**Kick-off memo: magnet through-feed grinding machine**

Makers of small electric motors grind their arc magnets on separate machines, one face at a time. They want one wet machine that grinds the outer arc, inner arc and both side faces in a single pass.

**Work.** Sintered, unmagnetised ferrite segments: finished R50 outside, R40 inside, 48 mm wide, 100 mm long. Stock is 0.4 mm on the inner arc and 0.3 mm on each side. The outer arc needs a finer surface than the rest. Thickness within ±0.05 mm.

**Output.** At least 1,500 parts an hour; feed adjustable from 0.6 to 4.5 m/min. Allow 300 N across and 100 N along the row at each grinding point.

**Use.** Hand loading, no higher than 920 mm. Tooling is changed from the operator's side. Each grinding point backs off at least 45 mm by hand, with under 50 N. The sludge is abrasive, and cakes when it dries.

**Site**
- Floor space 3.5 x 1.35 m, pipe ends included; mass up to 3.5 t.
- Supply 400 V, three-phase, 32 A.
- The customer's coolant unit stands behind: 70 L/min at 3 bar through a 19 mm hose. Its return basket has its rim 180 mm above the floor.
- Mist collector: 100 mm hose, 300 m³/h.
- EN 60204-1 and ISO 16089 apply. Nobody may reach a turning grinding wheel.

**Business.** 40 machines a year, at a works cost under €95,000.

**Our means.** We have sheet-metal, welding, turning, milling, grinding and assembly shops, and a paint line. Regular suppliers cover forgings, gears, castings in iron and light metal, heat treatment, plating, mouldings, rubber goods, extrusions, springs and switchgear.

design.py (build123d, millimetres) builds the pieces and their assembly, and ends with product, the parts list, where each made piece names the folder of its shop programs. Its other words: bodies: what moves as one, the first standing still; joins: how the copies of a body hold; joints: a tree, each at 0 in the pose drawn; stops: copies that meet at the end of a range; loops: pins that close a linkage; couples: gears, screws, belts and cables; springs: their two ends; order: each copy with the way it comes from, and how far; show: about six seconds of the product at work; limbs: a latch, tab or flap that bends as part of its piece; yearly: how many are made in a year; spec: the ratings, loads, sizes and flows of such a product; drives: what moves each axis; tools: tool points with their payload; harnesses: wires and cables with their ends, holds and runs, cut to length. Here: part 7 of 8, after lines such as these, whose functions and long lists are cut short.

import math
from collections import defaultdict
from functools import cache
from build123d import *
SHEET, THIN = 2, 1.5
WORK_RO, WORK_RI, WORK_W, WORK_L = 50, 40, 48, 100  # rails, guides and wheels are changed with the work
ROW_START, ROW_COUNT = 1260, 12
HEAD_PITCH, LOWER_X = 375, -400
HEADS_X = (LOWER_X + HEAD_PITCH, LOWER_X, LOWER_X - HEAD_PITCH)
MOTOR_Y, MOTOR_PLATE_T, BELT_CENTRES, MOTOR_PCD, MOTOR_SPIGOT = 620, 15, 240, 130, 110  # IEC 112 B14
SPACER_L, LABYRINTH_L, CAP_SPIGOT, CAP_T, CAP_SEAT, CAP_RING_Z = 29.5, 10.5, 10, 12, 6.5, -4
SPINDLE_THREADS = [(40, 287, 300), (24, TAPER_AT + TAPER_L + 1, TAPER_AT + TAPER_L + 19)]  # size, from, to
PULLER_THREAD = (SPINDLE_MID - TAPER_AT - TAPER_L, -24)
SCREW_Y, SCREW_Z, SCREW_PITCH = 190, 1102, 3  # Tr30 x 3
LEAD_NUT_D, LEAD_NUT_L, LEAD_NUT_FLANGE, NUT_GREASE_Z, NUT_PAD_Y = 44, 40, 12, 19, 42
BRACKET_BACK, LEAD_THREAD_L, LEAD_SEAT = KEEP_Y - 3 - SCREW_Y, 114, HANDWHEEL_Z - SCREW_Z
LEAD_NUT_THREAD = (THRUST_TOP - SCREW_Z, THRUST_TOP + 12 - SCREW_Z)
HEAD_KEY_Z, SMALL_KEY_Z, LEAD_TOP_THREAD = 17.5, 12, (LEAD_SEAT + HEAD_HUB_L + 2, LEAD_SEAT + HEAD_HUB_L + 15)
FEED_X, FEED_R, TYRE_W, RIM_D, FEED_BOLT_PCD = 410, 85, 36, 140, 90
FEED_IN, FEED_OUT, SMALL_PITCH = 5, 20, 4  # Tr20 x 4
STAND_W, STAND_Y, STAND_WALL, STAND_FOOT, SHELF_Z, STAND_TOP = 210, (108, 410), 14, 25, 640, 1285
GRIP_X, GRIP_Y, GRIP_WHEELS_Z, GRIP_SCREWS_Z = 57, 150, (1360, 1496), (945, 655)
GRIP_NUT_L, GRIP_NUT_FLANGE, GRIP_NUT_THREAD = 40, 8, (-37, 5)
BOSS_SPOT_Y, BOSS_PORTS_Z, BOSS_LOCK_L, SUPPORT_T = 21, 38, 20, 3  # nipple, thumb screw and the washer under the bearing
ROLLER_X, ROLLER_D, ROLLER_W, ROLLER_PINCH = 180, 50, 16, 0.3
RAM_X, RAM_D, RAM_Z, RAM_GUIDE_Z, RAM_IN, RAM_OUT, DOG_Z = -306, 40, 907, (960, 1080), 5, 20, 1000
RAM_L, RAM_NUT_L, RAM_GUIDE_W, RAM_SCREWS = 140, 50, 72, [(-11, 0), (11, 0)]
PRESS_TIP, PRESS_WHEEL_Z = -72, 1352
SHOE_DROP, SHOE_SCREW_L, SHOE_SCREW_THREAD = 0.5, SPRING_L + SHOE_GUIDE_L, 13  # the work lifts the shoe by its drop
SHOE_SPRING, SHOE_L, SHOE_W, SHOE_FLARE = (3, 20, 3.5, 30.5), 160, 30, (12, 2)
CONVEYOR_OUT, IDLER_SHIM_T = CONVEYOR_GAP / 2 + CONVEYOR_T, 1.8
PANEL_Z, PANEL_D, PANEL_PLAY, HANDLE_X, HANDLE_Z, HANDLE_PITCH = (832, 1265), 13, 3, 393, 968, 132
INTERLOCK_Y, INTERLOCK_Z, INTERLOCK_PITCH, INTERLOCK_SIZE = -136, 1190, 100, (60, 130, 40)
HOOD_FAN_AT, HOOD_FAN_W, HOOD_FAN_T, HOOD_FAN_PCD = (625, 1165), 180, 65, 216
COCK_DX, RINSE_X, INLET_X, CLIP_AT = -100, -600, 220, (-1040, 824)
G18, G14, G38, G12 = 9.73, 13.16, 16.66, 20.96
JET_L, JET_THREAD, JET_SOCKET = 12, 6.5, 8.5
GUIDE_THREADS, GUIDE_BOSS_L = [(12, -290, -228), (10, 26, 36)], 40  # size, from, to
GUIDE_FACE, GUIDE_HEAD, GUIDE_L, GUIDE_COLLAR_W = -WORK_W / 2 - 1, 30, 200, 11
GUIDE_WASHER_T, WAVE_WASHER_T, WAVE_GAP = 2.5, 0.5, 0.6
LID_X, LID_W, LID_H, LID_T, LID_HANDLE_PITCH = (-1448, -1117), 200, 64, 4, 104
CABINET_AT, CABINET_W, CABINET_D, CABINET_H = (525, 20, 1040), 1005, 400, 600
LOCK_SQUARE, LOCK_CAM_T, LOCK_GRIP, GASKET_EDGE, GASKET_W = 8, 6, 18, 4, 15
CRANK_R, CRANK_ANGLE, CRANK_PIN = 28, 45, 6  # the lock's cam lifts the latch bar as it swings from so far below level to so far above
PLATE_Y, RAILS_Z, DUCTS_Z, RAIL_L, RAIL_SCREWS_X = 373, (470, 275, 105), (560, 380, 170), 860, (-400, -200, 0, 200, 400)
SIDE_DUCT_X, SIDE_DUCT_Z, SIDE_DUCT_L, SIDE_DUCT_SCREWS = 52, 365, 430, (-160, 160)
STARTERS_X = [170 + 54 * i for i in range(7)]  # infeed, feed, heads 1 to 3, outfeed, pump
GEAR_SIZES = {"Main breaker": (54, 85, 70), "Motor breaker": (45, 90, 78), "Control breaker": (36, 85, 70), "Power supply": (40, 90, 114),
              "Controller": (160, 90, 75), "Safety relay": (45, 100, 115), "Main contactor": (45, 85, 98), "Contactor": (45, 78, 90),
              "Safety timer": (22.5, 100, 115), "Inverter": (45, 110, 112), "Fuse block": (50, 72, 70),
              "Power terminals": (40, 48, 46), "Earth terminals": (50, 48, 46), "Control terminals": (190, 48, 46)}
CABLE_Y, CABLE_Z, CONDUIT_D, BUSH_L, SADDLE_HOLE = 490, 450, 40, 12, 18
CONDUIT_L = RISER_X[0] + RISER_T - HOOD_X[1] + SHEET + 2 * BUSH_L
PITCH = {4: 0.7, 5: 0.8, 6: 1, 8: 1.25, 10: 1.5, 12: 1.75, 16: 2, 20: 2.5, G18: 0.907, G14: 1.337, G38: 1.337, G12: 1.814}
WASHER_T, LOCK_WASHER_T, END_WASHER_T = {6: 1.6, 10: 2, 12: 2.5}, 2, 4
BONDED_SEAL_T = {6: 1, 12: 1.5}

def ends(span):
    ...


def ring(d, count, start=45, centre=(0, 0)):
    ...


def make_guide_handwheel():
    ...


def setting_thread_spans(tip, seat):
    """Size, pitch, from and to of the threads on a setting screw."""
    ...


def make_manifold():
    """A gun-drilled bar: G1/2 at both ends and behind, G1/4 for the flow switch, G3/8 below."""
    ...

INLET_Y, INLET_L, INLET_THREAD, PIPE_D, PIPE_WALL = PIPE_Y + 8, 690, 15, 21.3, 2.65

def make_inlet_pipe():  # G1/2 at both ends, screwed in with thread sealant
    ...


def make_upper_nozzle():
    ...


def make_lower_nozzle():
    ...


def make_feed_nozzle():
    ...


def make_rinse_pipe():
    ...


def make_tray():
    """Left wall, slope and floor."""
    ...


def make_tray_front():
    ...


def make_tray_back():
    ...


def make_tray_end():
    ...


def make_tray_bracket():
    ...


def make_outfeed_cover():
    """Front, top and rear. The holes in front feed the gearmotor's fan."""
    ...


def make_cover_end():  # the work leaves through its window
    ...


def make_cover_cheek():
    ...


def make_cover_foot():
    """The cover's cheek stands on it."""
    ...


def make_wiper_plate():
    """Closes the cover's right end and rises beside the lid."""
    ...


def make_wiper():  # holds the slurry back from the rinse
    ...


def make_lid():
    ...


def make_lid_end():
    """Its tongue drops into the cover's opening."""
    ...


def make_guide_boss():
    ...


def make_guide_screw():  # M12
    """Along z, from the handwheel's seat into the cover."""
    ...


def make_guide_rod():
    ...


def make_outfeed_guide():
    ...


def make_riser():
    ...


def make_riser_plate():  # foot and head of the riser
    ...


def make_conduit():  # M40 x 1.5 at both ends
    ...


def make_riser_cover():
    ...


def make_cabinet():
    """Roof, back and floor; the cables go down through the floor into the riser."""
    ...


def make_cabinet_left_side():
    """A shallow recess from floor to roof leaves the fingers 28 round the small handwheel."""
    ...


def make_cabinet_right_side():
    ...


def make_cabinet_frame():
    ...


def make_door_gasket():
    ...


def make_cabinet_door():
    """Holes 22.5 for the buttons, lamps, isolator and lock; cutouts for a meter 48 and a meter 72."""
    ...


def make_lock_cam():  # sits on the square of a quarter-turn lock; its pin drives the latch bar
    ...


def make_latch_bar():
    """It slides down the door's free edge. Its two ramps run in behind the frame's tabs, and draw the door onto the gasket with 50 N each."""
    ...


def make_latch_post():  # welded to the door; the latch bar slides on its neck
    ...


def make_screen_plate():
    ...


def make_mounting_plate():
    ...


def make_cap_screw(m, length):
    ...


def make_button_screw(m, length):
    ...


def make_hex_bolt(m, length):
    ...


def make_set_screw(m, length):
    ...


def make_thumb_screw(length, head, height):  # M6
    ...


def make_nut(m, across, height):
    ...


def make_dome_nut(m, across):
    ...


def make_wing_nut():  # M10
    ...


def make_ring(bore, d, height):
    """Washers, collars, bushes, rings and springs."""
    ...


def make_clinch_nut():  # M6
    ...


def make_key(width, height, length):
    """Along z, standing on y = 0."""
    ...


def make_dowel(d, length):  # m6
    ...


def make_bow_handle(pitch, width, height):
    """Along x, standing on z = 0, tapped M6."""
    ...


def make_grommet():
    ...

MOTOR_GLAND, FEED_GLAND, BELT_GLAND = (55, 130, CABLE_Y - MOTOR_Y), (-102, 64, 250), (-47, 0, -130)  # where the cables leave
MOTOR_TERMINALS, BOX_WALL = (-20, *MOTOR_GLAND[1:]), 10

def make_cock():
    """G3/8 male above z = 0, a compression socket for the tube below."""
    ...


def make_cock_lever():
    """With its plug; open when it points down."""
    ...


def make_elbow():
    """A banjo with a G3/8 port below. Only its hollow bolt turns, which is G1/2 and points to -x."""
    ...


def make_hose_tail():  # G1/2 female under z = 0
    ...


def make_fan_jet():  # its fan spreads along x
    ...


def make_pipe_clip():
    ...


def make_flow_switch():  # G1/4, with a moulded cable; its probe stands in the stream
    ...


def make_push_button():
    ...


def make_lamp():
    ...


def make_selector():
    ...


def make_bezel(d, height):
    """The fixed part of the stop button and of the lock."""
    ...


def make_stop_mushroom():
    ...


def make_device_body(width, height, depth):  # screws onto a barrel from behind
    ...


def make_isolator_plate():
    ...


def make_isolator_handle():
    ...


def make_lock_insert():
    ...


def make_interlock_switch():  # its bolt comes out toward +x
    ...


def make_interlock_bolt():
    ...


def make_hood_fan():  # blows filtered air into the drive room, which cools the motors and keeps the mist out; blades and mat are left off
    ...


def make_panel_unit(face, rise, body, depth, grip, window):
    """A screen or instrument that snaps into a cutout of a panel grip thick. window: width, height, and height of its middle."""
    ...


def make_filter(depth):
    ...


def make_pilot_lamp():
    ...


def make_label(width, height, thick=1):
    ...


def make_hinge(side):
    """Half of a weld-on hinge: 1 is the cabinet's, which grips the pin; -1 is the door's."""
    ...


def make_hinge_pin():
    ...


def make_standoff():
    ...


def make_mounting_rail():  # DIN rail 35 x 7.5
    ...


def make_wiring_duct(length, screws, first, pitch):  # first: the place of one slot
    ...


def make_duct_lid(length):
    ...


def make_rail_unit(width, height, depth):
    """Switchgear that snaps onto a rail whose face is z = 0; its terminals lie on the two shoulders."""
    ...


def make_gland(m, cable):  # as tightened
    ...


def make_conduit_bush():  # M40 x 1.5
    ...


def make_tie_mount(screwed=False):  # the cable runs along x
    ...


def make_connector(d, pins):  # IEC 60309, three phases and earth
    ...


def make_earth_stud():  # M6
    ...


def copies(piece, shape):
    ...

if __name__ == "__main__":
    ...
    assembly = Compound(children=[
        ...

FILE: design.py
        *copies("Interlock switch", make_interlock_switch()),  # Interlock switch
        *copies("Interlock bolt", make_interlock_bolt()),  # Interlock bolt
        *copies("Interlock magnet", make_label(25, 88, 10)),  # Interlock magnet
        *copies("Hood fan", make_hood_fan()),  # Hood fan
        *copies("Grommet", make_grommet()),  # Grommet
        *copies("Manifold", make_manifold()),  # Manifold
        *copies("Inlet pipe", make_inlet_pipe()),  # Inlet pipe
        *copies("Upper nozzle", make_upper_nozzle()),  # Upper nozzle
        *copies("Lower nozzle", make_lower_nozzle()),  # Lower nozzle
        *copies("Feed nozzle", make_feed_nozzle()),  # Feed nozzle
        *copies("Rinse pipe", make_rinse_pipe()),  # Rinse pipe
        *copies("Cock", make_cock()),  # Cock
        *copies("Cock lever", make_cock_lever()),  # Cock lever
        *copies("Fan jet", make_fan_jet()),  # Fan jet
        *copies("Elbow", make_elbow()),  # Elbow
        *copies("Hose tail", make_hose_tail()),  # Hose tail
        *copies("Plug", make_set_screw(G12, 12)),  # Plug
        *copies("Flow switch", make_flow_switch()),  # Flow switch
        *copies("Pipe clip", make_pipe_clip()),  # Pipe clip
        *copies("Tray", make_tray()),  # Tray
        *copies("Tray front", make_tray_front()),  # Tray front
        *copies("Tray back", make_tray_back()),  # Tray back
        *copies("Tray end", make_tray_end()),  # Tray end
        *copies("Tray bracket", make_tray_bracket()),  # Tray bracket
        *copies("Outfeed cover", make_outfeed_cover()),  # Outfeed cover
        *copies("Cover end", make_cover_end()),  # Cover end
        *copies("Cover cheek", make_cover_cheek()),  # Cover cheek
        *copies("Cover foot", make_cover_foot()),  # Cover foot
        *copies("Wiper plate", make_wiper_plate()),  # Wiper plate
        *copies("Wiper", make_wiper()),  # Wiper
        *copies("Lid", make_lid()),  # Lid
        *copies("Lid end", make_lid_end()),  # Lid end
        *copies("Guide boss", make_guide_boss()),  # Guide boss
        *copies("Guide screw", make_guide_screw()),  # Guide screw
        *copies("Guide rod", make_guide_rod()),  # Guide rod
        *copies("Outfeed guide", make_outfeed_guide()),  # Outfeed guide
        *copies("Guide handwheel", make_guide_handwheel()),  # Guide handwheel
        *copies("Lid handle", make_bow_handle(LID_HANDLE_PITCH, 20, 32)),  # Lid handle
        *copies("Wiper knob", make_thumb_screw(10, 20, 36)),  # Wiper knob
        *copies("Clamp collar 14", make_ring(14, 30, GUIDE_COLLAR_W)),  # Clamp collar 14
        *copies("Riser", make_riser()),  # Riser
        *copies("Riser plate", make_riser_plate()),  # Riser plate
        *copies("Riser cover", make_riser_cover()),  # Riser cover
        *copies("Cabinet", make_cabinet()),  # Cabinet
        *copies("Cabinet left side", make_cabinet_left_side()),  # Cabinet left side
        *copies("Cabinet right side", make_cabinet_right_side()),  # Cabinet right side
        *copies("Cabinet frame", make_cabinet_frame()),  # Cabinet frame
        *copies("Cabinet door", make_cabinet_door()),  # Cabinet door
        *copies("Lock cam", make_lock_cam()),  # Lock cam
        *copies("Latch bar", make_latch_bar()),  # Latch bar
        *copies("Latch post", make_latch_post()),  # Latch post
        *copies("Screen plate", make_screen_plate()),  # Screen plate
        *copies("Mounting plate", make_mounting_plate()),  # Mounting plate
        *copies("Door gasket", make_door_gasket()),  # Door gasket
        *copies("Cabinet hinge", make_hinge(1)),  # Cabinet hinge
        *copies("Door hinge", make_hinge(-1)),  # Door hinge
        *copies("Hinge pin", make_hinge_pin()),  # Hinge pin
        *copies("Standoff", make_standoff()),  # Standoff
        *copies("Filter fan", make_filter(60)),  # Filter fan
        *copies("Outlet filter", make_filter(20)),  # Outlet filter
        *copies("Touch screen", make_panel_unit((203, 134), 7, (191.5, 121.5), 34, SHEET + 3, (160, 96, 0))),  # Touch screen
        *copies("Speed setter", make_panel_unit((54, 52), 8, (45, 45), 70, SHEET, (38, 18, 8))),  # Speed setter
        *copies("Load meter", make_panel_unit((72, 72), 8, (68, 68), 70, SHEET, (48, 16, 14))),  # Load meter
        *copies("Pilot lamp", make_pilot_lamp()),  # Pilot lamp
        *copies("Stop button", make_bezel(30, 12)),  # Stop button
        *copies("Stop mushroom", make_stop_mushroom()),  # Stop mushroom
        *copies("Red lamp", make_lamp()),  # Red lamp
        *copies("Green lamp", make_lamp()),  # Green lamp
        *copies("Yellow button", make_push_button()),  # Yellow button
        *copies("Green button", make_push_button()),  # Green button
        *copies("Red button", make_push_button()),  # Red button
        *copies("Selector", make_selector()),  # Selector
        *copies("Contact block", make_device_body(30, 40, 52)),  # Contact block
        *copies("Isolator plate", make_isolator_plate()),  # Isolator plate
        *copies("Isolator handle", make_isolator_handle()),  # Isolator handle
        *copies("Isolator switch", make_device_body(60, 70, 85)),  # Isolator switch
        *copies("Lock barrel", make_bezel(26, 3)),  # Lock barrel
        *copies("Lock insert", make_lock_insert()),  # Lock insert
        *copies("Lock nut", make_nut(22, 27, 5)),  # Lock nut
        *copies("Legend plate", make_label(36, 13)),  # Legend plate
        *copies("Rating plate", make_label(54, 42)),  # Rating plate
        *copies("Mounting rail", make_mounting_rail()),  # Mounting rail
        *copies("Wiring duct", make_wiring_duct(RAIL_L, RAIL_SCREWS_X, STARTERS_X[0] - CABINET_W / 2, 27)),  # Wiring duct
        *copies("Side duct", make_wiring_duct(SIDE_DUCT_L, SIDE_DUCT_SCREWS, DUCTS_Z[0] - SIDE_DUCT_Z, 30)),  # Side duct
        *copies("Duct lid", make_duct_lid(RAIL_L - 4)),  # Duct lid
        *copies("Side duct lid", make_duct_lid(SIDE_DUCT_L)),  # Side duct lid
        *copies("Main breaker", make_rail_unit(*GEAR_SIZES["Main breaker"])),  # Main breaker
        *copies("Motor breaker", make_rail_unit(*GEAR_SIZES["Motor breaker"])),  # Motor breaker
        *copies("Control breaker", make_rail_unit(*GEAR_SIZES["Control breaker"])),  # Control breaker
        *copies("Power supply", make_rail_unit(*GEAR_SIZES["Power supply"])),  # Power supply
        *copies("Fuse block", make_rail_unit(*GEAR_SIZES["Fuse block"])),  # Fuse block
        *copies("Controller", make_rail_unit(*GEAR_SIZES["Controller"])),  # Controller
        *copies("Safety relay", make_rail_unit(*GEAR_SIZES["Safety relay"])),  # Safety relay
        *copies("Safety timer", make_rail_unit(*GEAR_SIZES["Safety timer"])),  # Safety timer
        *copies("Main contactor", make_rail_unit(*GEAR_SIZES["Main contactor"])),  # Main contactor
        *copies("Contactor", make_rail_unit(*GEAR_SIZES["Contactor"])),  # Contactor
        *copies("Inverter", make_rail_unit(*GEAR_SIZES["Inverter"])),  # Inverter
        *copies("Power terminals", make_rail_unit(*GEAR_SIZES["Power terminals"])),  # Power terminals
        *copies("Earth terminals", make_rail_unit(*GEAR_SIZES["Earth terminals"])),  # Earth terminals
        *copies("Control terminals", make_rail_unit(*GEAR_SIZES["Control terminals"])),  # Control terminals
        *copies("Conduit", make_conduit()),  # Conduit
        *copies("Conduit bush", make_conduit_bush()),  # Conduit bush
        *copies("Gland M12", make_gland(12, 6)),  # Gland M12
        *copies("Gland M16", make_gland(16, 8)),  # Gland M16
        *copies("Gland M25", make_gland(25, 13.4)),  # Gland M25
        *copies("Gland nut M12", make_nut(12, 17, 5)),  # Gland nut M12
        *copies("Gland nut M16", make_nut(16, 22, 5)),  # Gland nut M16
        *copies("Gland nut M25", make_nut(25, 32, 5)),  # Gland nut M25
        *copies("Tie saddle", make_tie_mount(screwed=True)),  # Tie saddle
        *copies("Tie mount", make_tie_mount()),  # Tie mount
        *copies("Tie bridge", make_tie_mount()),  # Tie bridge
        *copies("Supply inlet", make_connector(63, pins=True)),  # Supply inlet
        *copies("Pump socket", make_connector(57, pins=False)),  # Pump socket
        *copies("Earth stud", make_earth_stud()),  # Earth stud
        *copies("Key 4x4x16", make_key(4, 4, 16)),  # Key 4x4x16
        *copies("Key 5x5x25", make_key(5, 5, 25)),  # Key 5x5x25
        *copies("Key 6x6x25", make_key(6, 6, 25)),  # Key 6x6x25
        *copies("Key 8x7x32", make_key(8, 7, 32)),  # Key 8x7x32
        *copies("Key 8x7x50", make_key(8, 7, 50)),  # Key 8x7x50
        *copies("Dowel 8x24", make_dowel(8, 24)),  # Dowel 8x24
        *copies("Dowel 10x45", make_dowel(10, 45)),  # Dowel 10x45
        *copies("Dowel 6x14", make_dowel(CRANK_PIN, 14)),  # Dowel 6x14
        *copies("Clinch nut M6", make_clinch_nut()),  # Clinch nut M6
        *copies("Nut M6", make_nut(6, 10, 5.2)),  # Nut M6
        *copies("Nut M8", make_nut(8, 13, 6.8)),  # Nut M8
        *copies("Nut M10", make_nut(10, 16, 8.4)),  # Nut M10
        *copies("Nut M20", make_nut(20, 30, 18)),  # Nut M20
        *copies("Thin nut M16", make_nut(16, 24, 8)),  # Thin nut M16
        *copies("Thin nut M20", make_nut(20, 30, 10)),  # Thin nut M20
        *copies("Thin nut M24", make_nut(24, 36, 12)),  # Thin nut M24
        *copies("Left-hand nut M24", make_nut(24, 36, 12)),  # Left-hand nut M24
        *copies("Dome nut M10", make_dome_nut(10, 16)),  # Dome nut M10
        *copies("Dome nut M12", make_dome_nut(12, 18)),  # Dome nut M12
        *copies("Wing nut M10", make_wing_nut()),  # Wing nut M10
        *copies("Washer M6", make_ring(6.4, 12, WASHER_T[6])),  # Washer M6
        *copies("Large washer M6", make_ring(6.4, 18, WASHER_T[6])),  # Large washer M6
        *copies("Lock washer M10", make_ring(10.7, 16.6, LOCK_WASHER_T)),  # Lock washer M10
        *copies("Washer M10", make_ring(10.5, 20, WASHER_T[10])),  # Washer M10
        *copies("Washer M12", make_ring(13, 24, WASHER_T[12])),  # Washer M12
        *copies("Bonded seal M6", make_ring(6.7, 11, BONDED_SEAL_T[6])),  # Bonded seal M6
        *copies("Bonded seal M12", make_ring(12.7, 19, BONDED_SEAL_T[12])),  # Bonded seal M12
        *copies("Shim ring 15", make_ring(15.1, 21, IDLER_SHIM_T)),  # Shim ring 15
        *copies("Nylon washer M14", make_ring(15, 28, GUIDE_WASHER_T)),  # Nylon washer M14
        *copies("Wave washer M14", make_ring(15, 28, WAVE_WASHER_T)),  # Wave washer M14
        *copies("End washer", make_ring(10.5, 40, END_WASHER_T)),  # End washer
        *copies("Cap screw M5x16", make_cap_screw(5, 16)),  # Cap screw M5x16
        *copies("Cap screw M6x20", make_cap_screw(6, 20)),  # Cap screw M6x20
        *copies("Cap screw M6x25", make_cap_screw(6, 25)),  # Cap screw M6x25
        *copies("Cap screw M6x30", make_cap_screw(6, 30)),  # Cap screw M6x30
        *copies("Cap screw M6x35", make_cap_screw(6, 35)),  # Cap screw M6x35
        *copies("Cap screw M6x40", make_cap_screw(6, 40)),  # Cap screw M6x40
        *copies("Cap screw M6x50", make_cap_screw(6, 50)),  # Cap screw M6x50
        *copies("Cap screw M6x70", make_cap_screw(6, 70)),  # Cap screw M6x70
        *copies("Cap screw M8x25", make_cap_screw(8, 25)),  # Cap screw M8x25
        *copies("Cap screw M8x30", make_cap_screw(8, 30)),  # Cap screw M8x30
        *copies("Cap screw M8x35", make_cap_screw(8, 35)),  # Cap screw M8x35
        *copies("Cap screw M8x55", make_cap_screw(8, 55)),  # Cap screw M8x55
        *copies("Cap screw M8x85", make_cap_screw(8, 85)),  # Cap screw M8x85
        *copies("Cap screw M10x35", make_cap_screw(10, 35)),  # Cap screw M10x35
        *copies("Cap screw M10x50", make_cap_screw(10, 50)),  # Cap screw M10x50
        *copies("Cap screw M10x80", make_cap_screw(10, 80)),  # Cap screw M10x80
        *copies("Cap screw M12x45", make_cap_screw(12, 45)),  # Cap screw M12x45
        *copies("Cap screw M16x55", make_cap_screw(16, 55)),  # Cap screw M16x55
        *copies("Button screw M5x8", make_button_screw(5, 8)),  # Button screw M5x8
        *copies("Button screw M6x12", make_button_screw(6, 12)),  # Button screw M6x12
        *copies("Button screw M6x16", make_button_screw(6, 16)),  # Button screw M6x16
        *copies("Hex bolt M8x40", make_hex_bolt(8, 40)),  # Hex bolt M8x40
        *copies("Hex bolt M10x25", make_hex_bolt(10, 25)),  # Hex bolt M10x25
        *copies("Hex bolt M10x35", make_hex_bolt(10, 35)),  # Hex bolt M10x35
        *copies("Set screw M6x8", make_set_screw(6, 8)),  # Set screw M6x8
        *copies("Set screw M8x25", make_set_screw(8, 25)),  # Set screw M8x25
        *copies("Set screw M8x35", make_set_screw(8, 35)),  # Set screw M8x35
    ])


# ---------------------------------------------------------------- Product

IRON, STEEL, C45, ALUMINIUM, BRONZE = "cast iron GJL-300", "mild steel S235", "steel C45", "aluminium 6061-T6", "bronze CuSn12"
STAINLESS, TURNING, HARD, NBR, ACETAL = "stainless steel 304", "stainless steel 303", "stainless steel 420", "rubber NBR", "acetal (POM)"
DARK, NAVY, GREY, SILVER = "#454f60 paint", "#262e3c paint", "#8a9098 paint", "#ccd4d8 paint"
BRUSHED, GROUND, BLACKED, ZINC = "stainless steel", "steel", "blackened steel", "zinc steel"
BLACK, LIGHT, RED, GREEN, YELLOW, AMBER = "black plastic", "#d8d8d2 plastic", "#c0281e plastic", "#2e8b3e plastic", "#e8d050 plastic", "#9c9160 plastic"
SPINDLE_MOTOR = "motor IEC 112M B14, 400 V 4 kW 7.8 A 2890 rpm, IP55"

MOTOR_ENTRY = {"male": False, "d": 16, "pitch": 1.5, "from": (MOTOR_GLAND[0] - BOX_WALL, *MOTOR_GLAND[1:]), "to": MOTOR_GLAND}
FEED_MOTOR = "geared motor, upright, IEC 80 400 V 0.25 kW 680 rpm with cycloidal reducer 71:1, hollow shaft 25"
GUARD_LOCK = "guard locking safety switch, coded, two channels, spring bolt 10 drawn by a solenoid 24 V 8 W, IP67"
BELT_MOTOR = "geared motor 90 square, 400 V 60 W, 50:1, 25 rpm, IP65"
BEVEL_BOX = "bevel gearbox 110, 1:1, 120 N m, hollow shafts 25"
ROLLER, COCK = "stainless ball bearing roller with polyurethane tyre 50 x 10 x 16", "plug cock G3/8 male to compression 12, brass, 16 bar"
STOP_BUTTON, ISOLATOR, LOCK = "emergency stop head 22, mushroom 40, latching", "isolator handle 22 with front plate, lockable", "quarter-turn lock 22"


def male(d, pitch, start, end, centre=(0, 0)):
    return {"male": True, "d": d, "pitch": pitch, "from": [*centre, start], "to": [*centre, end]}


def female(*sizes):
    return {**male(*sizes), "male": False}


def setting_threads(tip, seat):
    return [male(*thread) for thread in setting_thread_spans(tip, seat)]


def spindle_threads(left):
    return [male(d, 1.5, s * a, s * b) | {"left": hand} for s in (-1, 1) for (d, a, b), hand in zip(SPINDLE_THREADS, (s < 0, left))]


def made(name, material, finish, **more):
    return name, {"folder": name.lower().replace(" ", "_").replace("-", "_"), "material": material, "finish": finish, **more}


def bought(name, what, finish, grams, **more):
    return name, {"bought": what, "finish": finish, "grams": grams, **more}


def standard(name, what, **more):
    return name, {"bought": what, **more}


BARREL, RING_NUT = [male(22, 1, -16, 0)], [female(22, 1, -18, -SHEET)]

pieces = dict([
    # Base, trough and rails
    made("Base", IRON, DARK),
    made("Trough", STAINLESS, BRUSHED),
    made("Trough back", STAINLESS, BRUSHED),
    made("Trough left end", STAINLESS, BRUSHED),
    made("Trough right end", STAINLESS, BRUSHED),
    made("Drain stub", STAINLESS, BRUSHED),
    made("Left gusset", STAINLESS, BRUSHED),
    made("Right gusset", STAINLESS, BRUSHED),
    made("Trough slope", STAINLESS, BRUSHED),
    made("Bed apron", STAINLESS, BRUSHED),
    made("Sump spout", STAINLESS, BRUSHED),
    made("Swarf duct", STAINLESS, BRUSHED),
    made("Duct end", STAINLESS, BRUSHED),
    made("Duct flange", STAINLESS, BRUSHED),
    made("Gutter", STAINLESS, BRUSHED),
    made("Bed gasket", NBR, "black rubber"),
    made("Rail bed", IRON, DARK),
    made("Entry rail", HARD, GROUND),  # soles and crowns of the rails are ground as a set after hardening
    made("Middle rail", HARD, GROUND),
    made("Exit rail", HARD, GROUND),
    made("Long side guide", HARD, GROUND),
    made("Short side guide", HARD, GROUND),
    made("Tunnel", ALUMINIUM, "aluminium"),
    bought("Levelling foot", "levelling foot M20 x 100, pad 70", ZINC, 480, threads=[male(20, 2.5, 10, 85)]),
    bought("Magnet", "row of 12 sintered ferrite segments R50 x R40 x 48 x 100", "#303032 paint", 3020, prop=True),  # loose blanks
    # Hold-downs and gate
    made("Hold down bracket", STAINLESS, BRUSHED),
    made("Presser foot", HARD, GROUND),
    made("Foot arm", STAINLESS, BRUSHED),
    made("Roller stud", TURNING, BRUSHED),
    bought("Roller hub", ROLLER, GROUND, 25),
    bought("Roller", ROLLER, AMBER, 50, material="rubber PU"),
    made("Pressure upright", STEEL, DARK),
    made("Ram guide", "cast iron", DARK),
    made("Pressure ram", BRONZE, "bronze", threads=[female(20, SMALL_PITCH, RAM_L - RAM_NUT_L, RAM_L)]),
    made("Pressure screw", TURNING, BRUSHED, threads=setting_threads(PRESS_TIP, PRESS_WHEEL_Z - RAM_GUIDE_Z[1])),
    made("Crosshead", STAINLESS, BRUSHED),
    made("Pressure shoe", HARD, GROUND),
    made("Shoe spring", STAINLESS, BRUSHED),  # spring-hard wire 1.4310
    bought("Shoe bush", "polymer plain bush 10 x 12 x 20, for wet and gritty places", "dark grey plastic", 1),
    bought("Shoulder screw", "shoulder screw ISO7379 10 x 80, M8, stainless", GROUND, 65,
           threads=[male(8, 1.25, -SHOE_SCREW_L - SHOE_SCREW_THREAD, -SHOE_SCREW_L)]),
    made("Gate post", ALUMINIUM, "aluminium"),
    made("Gate", ALUMINIUM, "aluminium"),
    made("Nip wedge", ACETAL, BLACK),
    made("Nip cheek", ACETAL, BLACK),
    made("Front tyre guard", STAINLESS, BRUSHED),
    made("Rear tyre guard", STAINLESS, BRUSHED),
    # Grinding heads
    made("Column", IRON, DARK),
    made("Slide", IRON, GREY),
    made("Holder cap", "cast iron", GREY),
    made("Keep strip", C45, GROUND),
    made("Gib", BRONZE, "bronze"),
    made("Nut bracket", IRON, GREY),
    made("Lead nut", BRONZE, "bronze", threads=[female(30, SCREW_PITCH, -LEAD_NUT_FLANGE, LEAD_NUT_L)]),
    made("Lead screw", C45, GROUND, threads=[male(30, SCREW_PITCH, 0, LEAD_THREAD_L), male(20, 1.5, *LEAD_NUT_THREAD), male(12, PITCH[12], *LEAD_TOP_THREAD)]),
    made("Thrust housing", C45, "chrome"),
    made("Dial", TURNING, "chrome"),
    made("Head handwheel", "cast iron", "chrome"),
    made("Spindle shaft", HARD, GROUND, threads=spindle_threads(left=False)),
    made("Left-hand spindle shaft", HARD, GROUND, threads=spindle_threads(left=True)),
    made("Spindle housing", HARD, GROUND),
    made("Spring ring", C45, BLACKED),
    made("Preload spring", "spring steel", GROUND),
    made("Bearing spacer", HARD, GROUND),
    made("Spindle cap", TURNING, BRUSHED),
    made("Labyrinth nut", TURNING, BRUSHED, threads=[female(40, 1.5, 0, LABYRINTH_L)]),
    made("Left-hand labyrinth nut", TURNING, BRUSHED, threads=[female(40, 1.5, 0, LABYRINTH_L) | {"left": True}]),
    made("Wheel hub", HARD, GROUND, threads=[male(50, 1.5, *PULLER_THREAD)]),
    made("Wheel shim", STAINLESS, GROUND),
    made("Wheel flange", TURNING, BRUSHED),
    made("Outer arc wheel", C45, "nickel"),  # the nickel on this wheel and on the inner arc wheel carries diamond grit D151
    made("Finishing wheel", C45, "nickel", folder="outer_arc_wheel"),  # with diamond grit D76
    made("Inner arc wheel", C45, "nickel"),
    made("Spindle pulley", C45, BLACKED),
    made("Motor pulley", C45, BLACKED),
    made("Motor plate", STEEL, GREY),
    made("Motor rib", STEEL, GREY),
    made("Tension block", STEEL, BLACKED),
    made("Belt guard", "steel DC01", "#e0b020 paint"),
    made("Spindle shield", NBR, "black rubber"),
    made("Shield disc", STAINLESS, BRUSHED),
    bought("Shield cushion", "self-adhesive soft closed-cell NBR foam strip 12 x 10", "black rubber", 10, material="foam"),
    made("Wheel guard", STAINLESS, BRUSHED),
    made("Wheel guard back", STAINLESS, BRUSHED),
    # Clamp collars of all sizes are drawn without their slit and screw
    bought("Clamp collar 100", "slit clamp collar 100 x 134 x 19 with its screw, stainless, weldable", BRUSHED, 920, material=STAINLESS),
    bought("Spindle motor", SPINDLE_MOTOR, SILVER, 34400, threads=[MOTOR_ENTRY, *(female(8, 1.25, -16, 0, p) for p in ring(MOTOR_PCD, 4))]),
    bought("Spindle motor shaft", SPINDLE_MOTOR, GROUND, 620, threads=[female(10, 1.5, 36, 60)]),
    bought("Flat belt", "endless textile flat belt 40 x 850", "black rubber", 75, material="rubber"),
    bought("Bearing 7008 inner", "angular contact bearing 7008 C P4, greased", GROUND, 70),
    bought("Bearing 7008 outer", "angular contact bearing 7008 C P4, greased", GROUND, 120),
    standard("O-ring 65x2", "ORING 65x2 NBR", material=NBR),
    bought("Bearing 51104 shaft washer", "thrust ball bearing 51104", GROUND, 18),
    bought("Bearing 51104 housing washer", "thrust ball bearing 51104", GROUND, 19),
    bought("Dial lock", "knurled thumb screw M6 x 25, brass tip", BLACKED, 22, threads=[male(6, 1, -25, 0)]),
    bought("Way wiper", "way wiper 36, NBR lip on a steel back", "black rubber", 15),
    bought("Grease nipple", "grease nipple DIN71412 A M6 x 1, stainless", BRUSHED, 3, threads=[male(6, 1, -5.5, 0)]),
    # Feed unit
    made("Feed stand", IRON, DARK),
    made("Feed post", "hardened shaft steel", GROUND),
    made("Feed carriage", "cast iron", GREY),
    made("Gearbox shim", STAINLESS, BRUSHED),
    made("Grip nut", BRONZE, "bronze", threads=[female(20, SMALL_PITCH, *GRIP_NUT_THREAD)]),
    made("Upper grip screw", TURNING, BRUSHED, threads=setting_threads(GRIP_SCREWS_Z[0] - STAND_TOP, GRIP_WHEELS_Z[0] - STAND_TOP)),
    made("Lower grip screw", TURNING, BRUSHED, threads=setting_threads(GRIP_SCREWS_Z[1] - STAND_TOP, GRIP_WHEELS_Z[1] - STAND_TOP)),
    made("Screw boss", BRONZE, "nickel"),
    made("Grip handwheel", "cast iron", "chrome"),
    made("Small handwheel", "cast iron", "chrome"),
    made("Upright shaft", C45, GROUND),
    made("Feed shaft", HARD, GROUND),
    made("Feed hub", TURNING, BRUSHED),
    made("Feed rim", STEEL, "#8f8340 paint"),
    made("Upper tyre", "rubber PU", AMBER),
    made("Lower tyre", "rubber PU", AMBER),
    made("Quill shield", NBR, "black rubber"),
    made("Upper quill shield", NBR, "black rubber"),
    made("Feed housing", STAINLESS, BRUSHED),
    made("Feed housing back", STAINLESS, BRUSHED),
    made("Feed housing side", STAINLESS, BRUSHED),
    made("Feed housing wing", STAINLESS, BRUSHED),
    made("Feed guard", STAINLESS, BRUSHED),
    made("Feed guard front", STAINLESS, BRUSHED),
    bought("Feed gearmotor", FEED_MOTOR, SILVER, 27000),
    bought("Feed gearmotor output", FEED_MOTOR, GROUND, 310),
    bought("Bevel gearbox", BEVEL_BOX, GREY, 8000),
    bought("Bevel gearbox input", BEVEL_BOX, GROUND, 730),
    bought("Bevel gearbox output", BEVEL_BOX, GROUND, 240),
    standard("Bearing 6206 inner", "BEARING 6206"),  # 6206-2RS, greased for life
    standard("Bearing 6206 outer", "BEARING 6206"),
    bought("Circlip 62", "circlip DIN472 62 x 2", BLACKED, 11, material="spring steel", flexible=True),
    bought("Lip seal", "shaft seal DIN3760 A 40 x 62 x 7, NBR", "black rubber", 18, material=NBR),
    bought("Post bush", "wrapped bronze bush 30 x 34 x 30, PTFE lined, runs dry", "bronze", 48),
    bought("Bearing 51103 shaft washer", "thrust ball bearing 51103, stainless", GROUND, 12),
    bought("Bearing 51103 housing washer", "thrust ball bearing 51103, stainless", GROUND, 13),
    bought("Support washer", "hardened and ground washer 17 x 28 x 3, stainless", GROUND, 9),
    bought("Screw lock", "knurled thumb screw M6 x 20, brass tip, stainless", BRUSHED, 24, threads=[male(6, 1, -BOSS_LOCK_L, 0)]),
    bought("Clamp collar 30", "slit clamp collar 30 x 54 x 15 with its screw", BLACKED, 170),
    # Conveyors
    made("Infeed front side", ALUMINIUM, "aluminium"),
    made("Infeed rear side", ALUMINIUM, "aluminium"),
    made("Outfeed front side", ALUMINIUM, "aluminium"),
    made("Outfeed rear side", ALUMINIUM, "aluminium"),
    made("Infeed slider bed", ALUMINIUM, "aluminium"),
    made("Outfeed slider bed", ALUMINIUM, "aluminium"),
    made("Chute", ACETAL, "white plastic"),
    made("Belt filler", ACETAL, "white plastic"),
    made("Conveyor shaft", TURNING, BRUSHED),
    made("Idler axle", TURNING, BRUSHED),
    made("Motor adapter", ALUMINIUM, "aluminium"),
    made("Infeed guide", STAINLESS, "chrome"),
    made("Clamp post", STAINLESS, BRUSHED),
    made("Short spacer", TURNING, BRUSHED),
    made("Long spacer", TURNING, BRUSHED),
    bought("Clamp lever", "adjustable clamp lever M10 x 125, stainless", "chrome", 220, threads=[male(10, 1.5, -125, 0)]),
    bought("Drive pulley", "timing pulley T10, 24 teeth, 58 wide, bore 15 keyed", "aluminium", 600),
    bought("Idler pulley", "timing idler T10, 24 teeth, 58 wide, bored for 6002", "aluminium", 520),
    bought("Infeed belt", "polyurethane toothed belt T10 x 1480, cut 58 wide", "#2f6b45 plastic", 405, material="rubber PU"),
    bought("Outfeed belt", "polyurethane toothed belt T10 x 730, cut 58 wide", "#2f6b45 plastic", 200, material="rubber PU"),
    bought("Belt gearmotor", BELT_MOTOR, SILVER, 3900),
    bought("Belt gearmotor shaft", BELT_MOTOR, GROUND, 55),
    bought("Bearing 6002 inner", "ball bearing 6002-2RS, stainless", GROUND, 10),
    bought("Bearing 6002 outer", "ball bearing 6002-2RS, stainless", GROUND, 20),
    # Hood
    made("Hood", STAINLESS, BRUSHED),
    made("Hood left side", STAINLESS, BRUSHED),
    made("Hood right side", STAINLESS, BRUSHED),
    made("Panel guide", STAINLESS, BRUSHED),
    made("Panel sill", STAINLESS, BRUSHED),
    made("Front panel", STAINLESS, "polished stainless steel"),
    made("Striker", STAINLESS, BRUSHED),
    made("Rear panel", STAINLESS, BRUSHED),
    made("Splash wall", STAINLESS, BRUSHED),
    made("Mist pipe", STAINLESS, BRUSHED),
    bought("Wall seal", "self-adhesive edge seal with lip, NBR, 9 x 9.5, 2170 long", "black rubber", 190, material=NBR),
    bought("Panel handle", "bow handle 132, tapped M6", BLACK, 70, threads=[female(6, 1, 0, 13, (x, 0)) for x in ends(HANDLE_PITCH)]),
    bought("Interlock switch", GUARD_LOCK, RED, 520, threads=[female(5, PITCH[5], 0, 10, (0, y)) for y in ends(INTERLOCK_PITCH)]),
    bought("Interlock bolt", GUARD_LOCK, BRUSHED, 28),
    bought("Hood fan", "axial fan 180 x 65 with filter mat, blowing in, 24 V 24 W, 400 m3/h, IP55", BLACK, 900, threads=[female(5, PITCH[5], 0, 10, p) for p in ring(HOOD_FAN_PCD, 4)]),
    bought("Interlock magnet", "coded actuator for the safety switch", RED, 45),
    bought("Grommet", "rubber grommet 20 x 13.5", "black rubber", 8, material="rubber"),
    # Coolant
    made("Manifold", ALUMINIUM, "aluminium", threads=[{"male": False, "d": G12, "pitch": PITCH[G12], "from": [INLET_X, 7, 0], "to": [INLET_X, 18, 0]}]),
    made("Inlet pipe", STAINLESS, BRUSHED, threads=[male(G12, PITCH[G12], 0, INLET_THREAD), male(G12, PITCH[G12], INLET_L - INLET_THREAD, INLET_L)]),
    made("Upper nozzle", STAINLESS, BRUSHED),
    made("Lower nozzle", STAINLESS, BRUSHED),
    made("Feed nozzle", STAINLESS, BRUSHED),
    made("Rinse pipe", STAINLESS, BRUSHED),
    bought("Cock", COCK, "brass", 190, threads=[male(G38, PITCH[G38], 0, 10)]),
    bought("Cock lever", COCK, "#8a2a20 paint", 40),
    bought("Fan jet", "flat fan nozzle G1/8, stainless, 90 degrees, 12 l/min at 3 bar", BRUSHED, 7, threads=[male(G18, PITCH[G18], -JET_THREAD, 0)]),
    bought("Elbow", "brass banjo elbow, hollow bolt G1/2, G3/8 female", "brass", 370,
           threads=[female(G38, PITCH[G38], -29, -16), {"male": True, "d": G12, "pitch": PITCH[G12], "from": [-62, 0, 0], "to": [-47, 0, 0]}]),
    bought("Hose tail", "hose tail 19, G1/2 female", "brass", 60, threads=[female(G12, PITCH[G12], -13, 0)]),
    bought("Flow switch", "flow switch G1/4 with probe, stainless, 5 to 60 l/min, 30 bar, 24 V, IP67", BRUSHED, 130, threads=[male(G14, PITCH[G14], -8, 0)]),
    bought("Plug", "socket plug G1/2, stainless", BRUSHED, 25, threads=[male(G12, PITCH[G12], -12, 0)]),
    bought("Pipe clip", "pipe clip 12 with spacer", BLACK, 20, material="PP"),
    # Outfeed unit
    made("Tray", STAINLESS, BRUSHED),
    made("Tray front", STAINLESS, BRUSHED),
    made("Tray back", STAINLESS, BRUSHED),
    made("Tray end", STAINLESS, BRUSHED),
    made("Tray bracket", STEEL, NAVY),
    made("Outfeed cover", "steel DC01", DARK),
    made("Cover end", "steel DC01", DARK),
    made("Cover cheek", "steel DC01", DARK),
    made("Cover foot", STAINLESS, BRUSHED),
    made("Wiper plate", STAINLESS, BRUSHED),
    made("Wiper", ACETAL, "white plastic"),
    made("Lid", "acrylic", "clear"),
    made("Lid end", "acrylic", "clear"),
    made("Guide boss", STEEL, DARK),
    made("Guide screw", TURNING, BRUSHED, threads=[male(m, PITCH[m], *span) for m, *span in GUIDE_THREADS]),
    made("Guide rod", TURNING, BRUSHED),
    made("Outfeed guide", ACETAL, "white plastic", threads=[{"male": False, "d": 12, "pitch": 1.75, "from": [0, -GUIDE_HEAD, 0], "to": [0, 0, 0]}]),
    made("Guide handwheel", "cast iron", "chrome"),
    bought("Lid handle", "bow handle 104, tapped M6", "#1c2438 plastic", 50, threads=[female(6, 1, 0, 13, (x, 0)) for x in ends(LID_HANDLE_PITCH)]),
    bought("Wiper knob", "long knurled knob M6 x 10", BLACK, 12, threads=[male(6, 1, -10, 0)]),
    bought("Clamp collar 14", "slit clamp collar 14 x 30 x 11 with its screw, stainless", BRUSHED, 45),
    # Riser and cabinet
    made("Riser", STEEL, NAVY),
    made("Riser plate", STEEL, NAVY),
    made("Riser cover", "steel DC01", NAVY),
    made("Cabinet", STAINLESS, BRUSHED),
    made("Cabinet left side", STAINLESS, BRUSHED),
    made("Cabinet right side", STAINLESS, BRUSHED),
    made("Cabinet frame", STAINLESS, BRUSHED),
    made("Cabinet door", STAINLESS, BRUSHED),
    made("Lock cam", STAINLESS, BRUSHED),
    made("Latch bar", STAINLESS, BRUSHED),
    made("Latch post", STAINLESS, BRUSHED),
    made("Screen plate", "aluminium 5052-H32", "aluminium"),
    made("Mounting plate", "galvanised steel DX51D", ZINC),
    bought("Door gasket", "self-adhesive hollow EPDM sponge profile 15 x 25, 60 N/m when squeezed to 21", "black rubber", 150, material="foam"),  # drawn solid and as squeezed
    bought("Cabinet hinge", "weld-on hinge 70, stainless, fixed leaf", BRUSHED, 40, material=STAINLESS),
    bought("Door hinge", "weld-on hinge 70, stainless, door leaf", BRUSHED, 30, material=STAINLESS),
    bought("Hinge pin", "headed hinge pin 6 x 68, knurled", "brass", 18),
    bought("Standoff", "hexagon spacer M6 x 25, tapped through", ZINC, 22, threads=[female(6, 1, 0, 25)]),
    bought("Filter fan", "snap-in filter fan 24 V 5 W, 55 m3/h, IP54", LIGHT, 450, material="ABS"),
    bought("Outlet filter", "snap-in outlet filter 150, IP54", LIGHT, 150, material="ABS"),
    bought("Touch screen", "touch screen 7 inch 24 V 8 W", "#1b1d48 plastic", 600, material="ABS"),
    bought("Speed setter", "digital speed setter 48 x 48, 24 V, 0 to 10 V out", "#33447a plastic", 130, material="ABS"),
    bought("Load meter", "digital load meter 72 x 72, 24 V, 0 to 10 V in", LIGHT, 200, material="ABS"),
    bought("Pilot lamp", "snap-in pilot lamp 12, red, 24 V", RED, 8, material="PA6"),
    bought("Stop button", STOP_BUTTON, YELLOW, 30, threads=BARREL),
    bought("Stop mushroom", STOP_BUTTON, RED, 20),
    bought("Red lamp", "lamp head 22, red", RED, 20, threads=BARREL),
    bought("Green lamp", "lamp head 22, green", GREEN, 20, threads=BARREL),
    bought("Yellow button", "push-button head 22, yellow", YELLOW, 25, threads=BARREL),
    bought("Green button", "push-button head 22, green", "#6fa58a plastic", 25, threads=BARREL),
    bought("Red button", "push-button head 22, red", "#d0584a plastic", 25, threads=BARREL),
    bought("Selector", "selector head 22, two positions", BLACK, 30, threads=BARREL),
    bought("Contact block", "ring nut 22 with contact or LED block, 24 V", BLACK, 35, threads=RING_NUT),  # the stop button's has two break contacts
    bought("Isolator plate", ISOLATOR, "white plastic", 70, threads=BARREL),
    bought("Isolator handle", ISOLATOR, BLACK, 25),
    bought("Isolator switch", "load-break switch 3-pole 400 V 40 A for door mounting", LIGHT, 220, threads=RING_NUT),
    bought("Lock barrel", LOCK, BRUSHED, 35, threads=BARREL),
    bought("Lock insert", LOCK, BRUSHED, 30, threads=[female(6, 1, -LOCK_GRIP - 3.8, 10 - LOCK_GRIP)]),
    bought("Lock nut", "flat nut M22 x 1", ZINC, 10, threads=[female(22, 1, 0, 5)]),
    bought("Legend plate", "self-adhesive legend plate 36 x 13", YELLOW, 1),
    bought("Rating plate", "self-adhesive rating plate 54 x 42", "aluminium", 6),
    bought("Mounting rail", "DIN rail 35 x 7.5 x 860", ZINC, 290),
    bought("Wiring duct", "slotted wiring duct 40 x 60 x 860", LIGHT, 300, material="PVC"),
    bought("Side duct", "slotted wiring duct 40 x 60 x 430", LIGHT, 150, material="PVC"),
    bought("Duct lid", "lid for wiring duct 40 x 856", LIGHT, 70, material="PVC", flexible=True),
    bought("Side duct lid", "lid for wiring duct 40 x 430", LIGHT, 35, material="PVC", flexible=True),
    bought("Main breaker", "circuit breaker 3-pole 400 V C32", LIGHT, 350, material="PA6"),
    # Three ranges go by one name: 0.25 to 0.4 A for the belts, 1.6 to 2.5 A for feed and pump, 6.3 to 10 A for the heads
    bought("Motor breaker", "motor protection breaker 3-pole 400 V, range to suit its motor, with auxiliary contact", LIGHT, 300, material="PA6"),
    bought("Control breaker", "circuit breaker 2-pole 400 V C2", LIGHT, 230, material="PA6"),
    bought("Power supply", "power supply 400 V to 24 V 5 A", "aluminium", 650, material="PA6"),
    bought("Fuse block", "six fuse terminals 5 x 20 with quick fuses 3.15, 1.6, 2.5, 2.5, 0.5 and 1 A", LIGHT, 120, material="PA6"),
    bought("Controller", "programmable controller 24 V, 24 inputs, 24 outputs", "dark grey plastic", 550, material="PA6"),
    bought("Safety relay", "safety relay 24 V, two channels, monitored reset", YELLOW, 300, material="PA6"),
    bought("Safety timer", "safety timer relay 24 V, on-delay to 300 s", YELLOW, 170, material="PA6"),
    bought("Main contactor", "contactor 3-pole 400 V 32 A, two break contacts, coil 24 V", LIGHT, 540, material="PA6"),
    bought("Contactor", "contactor 3-pole 400 V 12 A, coil 24 V", LIGHT, 480, material="PA6"),
    bought("Inverter", "inverter 400 V 0.4 kW with torque limit and safe torque off", "dark grey plastic", 1000, material="PA6"),
    bought("Power terminals", "terminal block 10 mm2, three phases and earth", LIGHT, 80, material="PA6"),
    bought("Earth terminals", "strip of 5 earth terminals 10 mm2", GREEN, 130, material="PA6"),
    bought("Control terminals", "strip of 36 terminals 2.5 mm2 with jumper bars", LIGHT, 300, material="PA6"),
    # Cable ways
    made("Conduit", STEEL, ZINC, threads=[male(CONDUIT_D, 1.5, 0, BUSH_L + 4), male(CONDUIT_D, 1.5, CONDUIT_L - BUSH_L - 4, CONDUIT_L)]),
    bought("Conduit bush", "female conduit bush M40 x 1.5", "brass", 60, threads=[female(CONDUIT_D, 1.5, 0, BUSH_L + 1)]),
    bought("Gland M12", "cable gland M12 x 1.5 for 3 to 7, IP68", LIGHT, 5, material="PA6", threads=[male(12, 1.5, -10, 0)]),
    bought("Gland M16", "cable gland M16 x 1.5 for 4.5 to 10, IP68", LIGHT, 9, material="PA6", threads=[male(16, 1.5, -10, 0)]),
    bought("Gland M25", "cable gland M25 x 1.5 for 9 to 17, IP68", LIGHT, 20, material="PA6", threads=[male(25, 1.5, -10, 0)]),
    bought("Gland nut M12", "gland lock nut M12 x 1.5", LIGHT, 1, material="PA6", threads=[female(12, 1.5, 0, 5)]),
    bought("Gland nut M16", "gland lock nut M16 x 1.5", LIGHT, 2, material="PA6", threads=[female(16, 1.5, 0, 5)]),
    bought("Gland nut M25", "gland lock nut M25 x 1.5", LIGHT, 3, material="PA6", threads=[female(25, 1.5, 0, 5)]),
    bought("Tie saddle", "screw-on cable tie saddle", BLACK, 2, material="PA6"),
    bought("Tie mount", "self-adhesive cable tie mount 25 x 25", "white plastic", 2, material="PA6"),
    bought("Tie bridge", "weld-on cable tie mount 25 x 25, stainless", BRUSHED, 12, material=STAINLESS),
    bought("Supply inlet", "panel inlet IEC 60309, 400 V 32 A, 3P + E", RED, 190, material="PA6"),
    bought("Pump socket", "panel socket IEC 60309, 400 V 16 A, 3P + E", RED, 140, material="PA6"),
    bought("Earth stud", "flanged weld stud M6 x 16, stainless", BRUSHED, 6, material=STAINLESS, threads=[male(6, 1, 3, 16)]),
    # Fasteners
    bought("Key 4x4x16", "parallel key DIN6885 A 4x4x16", GROUND, 2),
    bought("Key 5x5x25", "parallel key DIN6885 A 5x5x25", GROUND, 5),
    bought("Key 6x6x25", "parallel key DIN6885 A 6x6x25", GROUND, 7),
    bought("Key 8x7x32", "parallel key DIN6885 A 8x7x32", GROUND, 13),
    bought("Key 8x7x50", "parallel key DIN6885 A 8x7x50", GROUND, 21),
    standard("Dowel 8x24", "ISO2338 8x24 stainless"),
    standard("Dowel 10x45", "ISO2338 10x45 stainless"),
    standard("Dowel 6x14", "ISO2338 6x14 stainless"),
    standard("Clinch nut M6", "CLINCH M6"),
    standard("Nut M6", "ISO4032 M6 stainless"),
    standard("Nut M8", "ISO4032 M8 stainless"),
    standard("Nut M10", "ISO4032 M10 stainless"),
    standard("Nut M20", "ISO4032 M20"),
    standard("Thin nut M16", "ISO4035 M16x1.5 stainless"),
    standard("Thin nut M20", "ISO4035 M20x1.5 stainless"),
    standard("Thin nut M24", "ISO4035 M24x1.5 stainless"),
    bought("Left-hand nut M24", "thin nut M24 x 1.5, left-hand thread, stainless A2", BRUSHED, 62, threads=[female(24, 1.5, 0, 12) | {"left": True}]),
    standard("Dome nut M10", "DIN1587 M10 stainless"),
    standard("Dome nut M12", "DIN1587 M12 stainless"),
    standard("Wing nut M10", "DIN315 M10 stainless"),
    standard("Washer M6", "ISO7089 M6 stainless"),
    bought("Large washer M6", "large washer M6, ISO 7093, stainless", BRUSHED, 3),
    bought("Lock washer M10", "wedge lock washer pair M10, DIN 25201, stainless", BRUSHED, 2),
    standard("Washer M10", "ISO7089 M10 stainless"),
    standard("Washer M12", "ISO7089 M12 stainless"),
    bought("Bonded seal M6", "bonded seal washer 6.7 x 11 x 1, stainless with NBR lip", BRUSHED, 0.4),
    bought("Bonded seal M12", "bonded seal washer 12.7 x 19 x 1.5, stainless with NBR lip", BRUSHED, 1.5),
    bought("Shim ring 15", "shim washer DIN988 15 x 21 x 1.8, stainless", BRUSHED, 2),
    standard("Nylon washer M14", "NYLON M14"),
    standard("Wave washer M14", "DIN137 M14 stainless"),
    bought("End washer", "shaft end washer 10.5 x 40 x 4, stainless", BRUSHED, 37),
    standard("Cap screw M5x16", "ISO4762 M5x16 stainless"),
    standard("Cap screw M6x20", "ISO4762 M6x20 stainless"),
    standard("Cap screw M6x25", "ISO4762 M6x25 stainless"),
    standard("Cap screw M6x30", "ISO4762 M6x30 stainless"),
    standard("Cap screw M6x35", "ISO4762 M6x35 stainless"),
    standard("Cap screw M6x40", "ISO4762 M6x40 stainless"),
    standard("Cap screw M6x50", "ISO4762 M6x50 stainless"),
    standard("Cap screw M6x70", "ISO4762 M6x70 stainless"),
    standard("Cap screw M8x25", "ISO4762 M8x25 stainless"),
    standard("Cap screw M8x30", "ISO4762 M8x30 stainless"),
    standard("Cap screw M8x35", "ISO4762 M8x35 stainless"),
    standard("Cap screw M8x55", "ISO4762 M8x55 stainless"),
    standard("Cap screw M8x85", "ISO4762 M8x85 stainless"),
    standard("Cap screw M10x35", "ISO4762 M10x35 stainless"),
    standard("Cap screw M10x50", "ISO4762 M10x50 stainless"),
    standard("Cap screw M10x80", "ISO4762 M10x80 12.9"),
    standard("Cap screw M12x45", "ISO4762 M12x45 stainless"),
    standard("Cap screw M16x55", "ISO4762 M16x55 stainless"),
    standard("Button screw M5x8", "ISO7380 M5x8 stainless"),
    standard("Button screw M6x12", "ISO7380 M6x12 stainless"),
    standard("Button screw M6x16", "ISO7380 M6x16 stainless"),
    standard("Hex bolt M8x40", "ISO4017 M8x40 stainless"),
    standard("Hex bolt M10x25", "ISO4017 M10x25 stainless"),
    standard("Hex bolt M10x35", "ISO4017 M10x35 stainless"),
    standard("Set screw M6x8", "ISO4026 M6x8 stainless"),
    standard("Set screw M8x25", "ISO4026 M8x25 stainless"),
    standard("Set screw M8x35", "ISO4026 M8x35 stainless"),
])

ROW_FRONT = ROW_START - ROW_COUNT * WORK_L
TO_SHOE, TO_LAST_ROLLER, TO_LAST_BLANK = ROW_FRONT - LOWER_X - SHOE_L / 2, ROW_FRONT - HEADS_X[2] - ROLLER_X, ROW_START - WORK_L / 2 - FEED_X
SETTINGS = {"head 1": -11, "head 2": 11, "head 3": -11, "pressure": -4, "upper grip": -4, "lower grip": 4}


def grinding(travel):
    """The belts run faster than the feed wheels, which keeps the row closed."""
    feed = round(math.degrees(travel / FEED_R))
    rollers = {f"head {number} roller": round(math.degrees(2 * run / ROLLER_D)) for number, run in ((1, travel), (3, max(0, travel - TO_LAST_ROLLER)))}
    spindles = {f"head {number} spindle": 6 * feed for number in (1, 2, 3)}
    return {"work": travel, "feed": feed, "infeed belt": 2.5 * feed, "outfeed belt": 2.5 * feed, **rollers, **spindles}
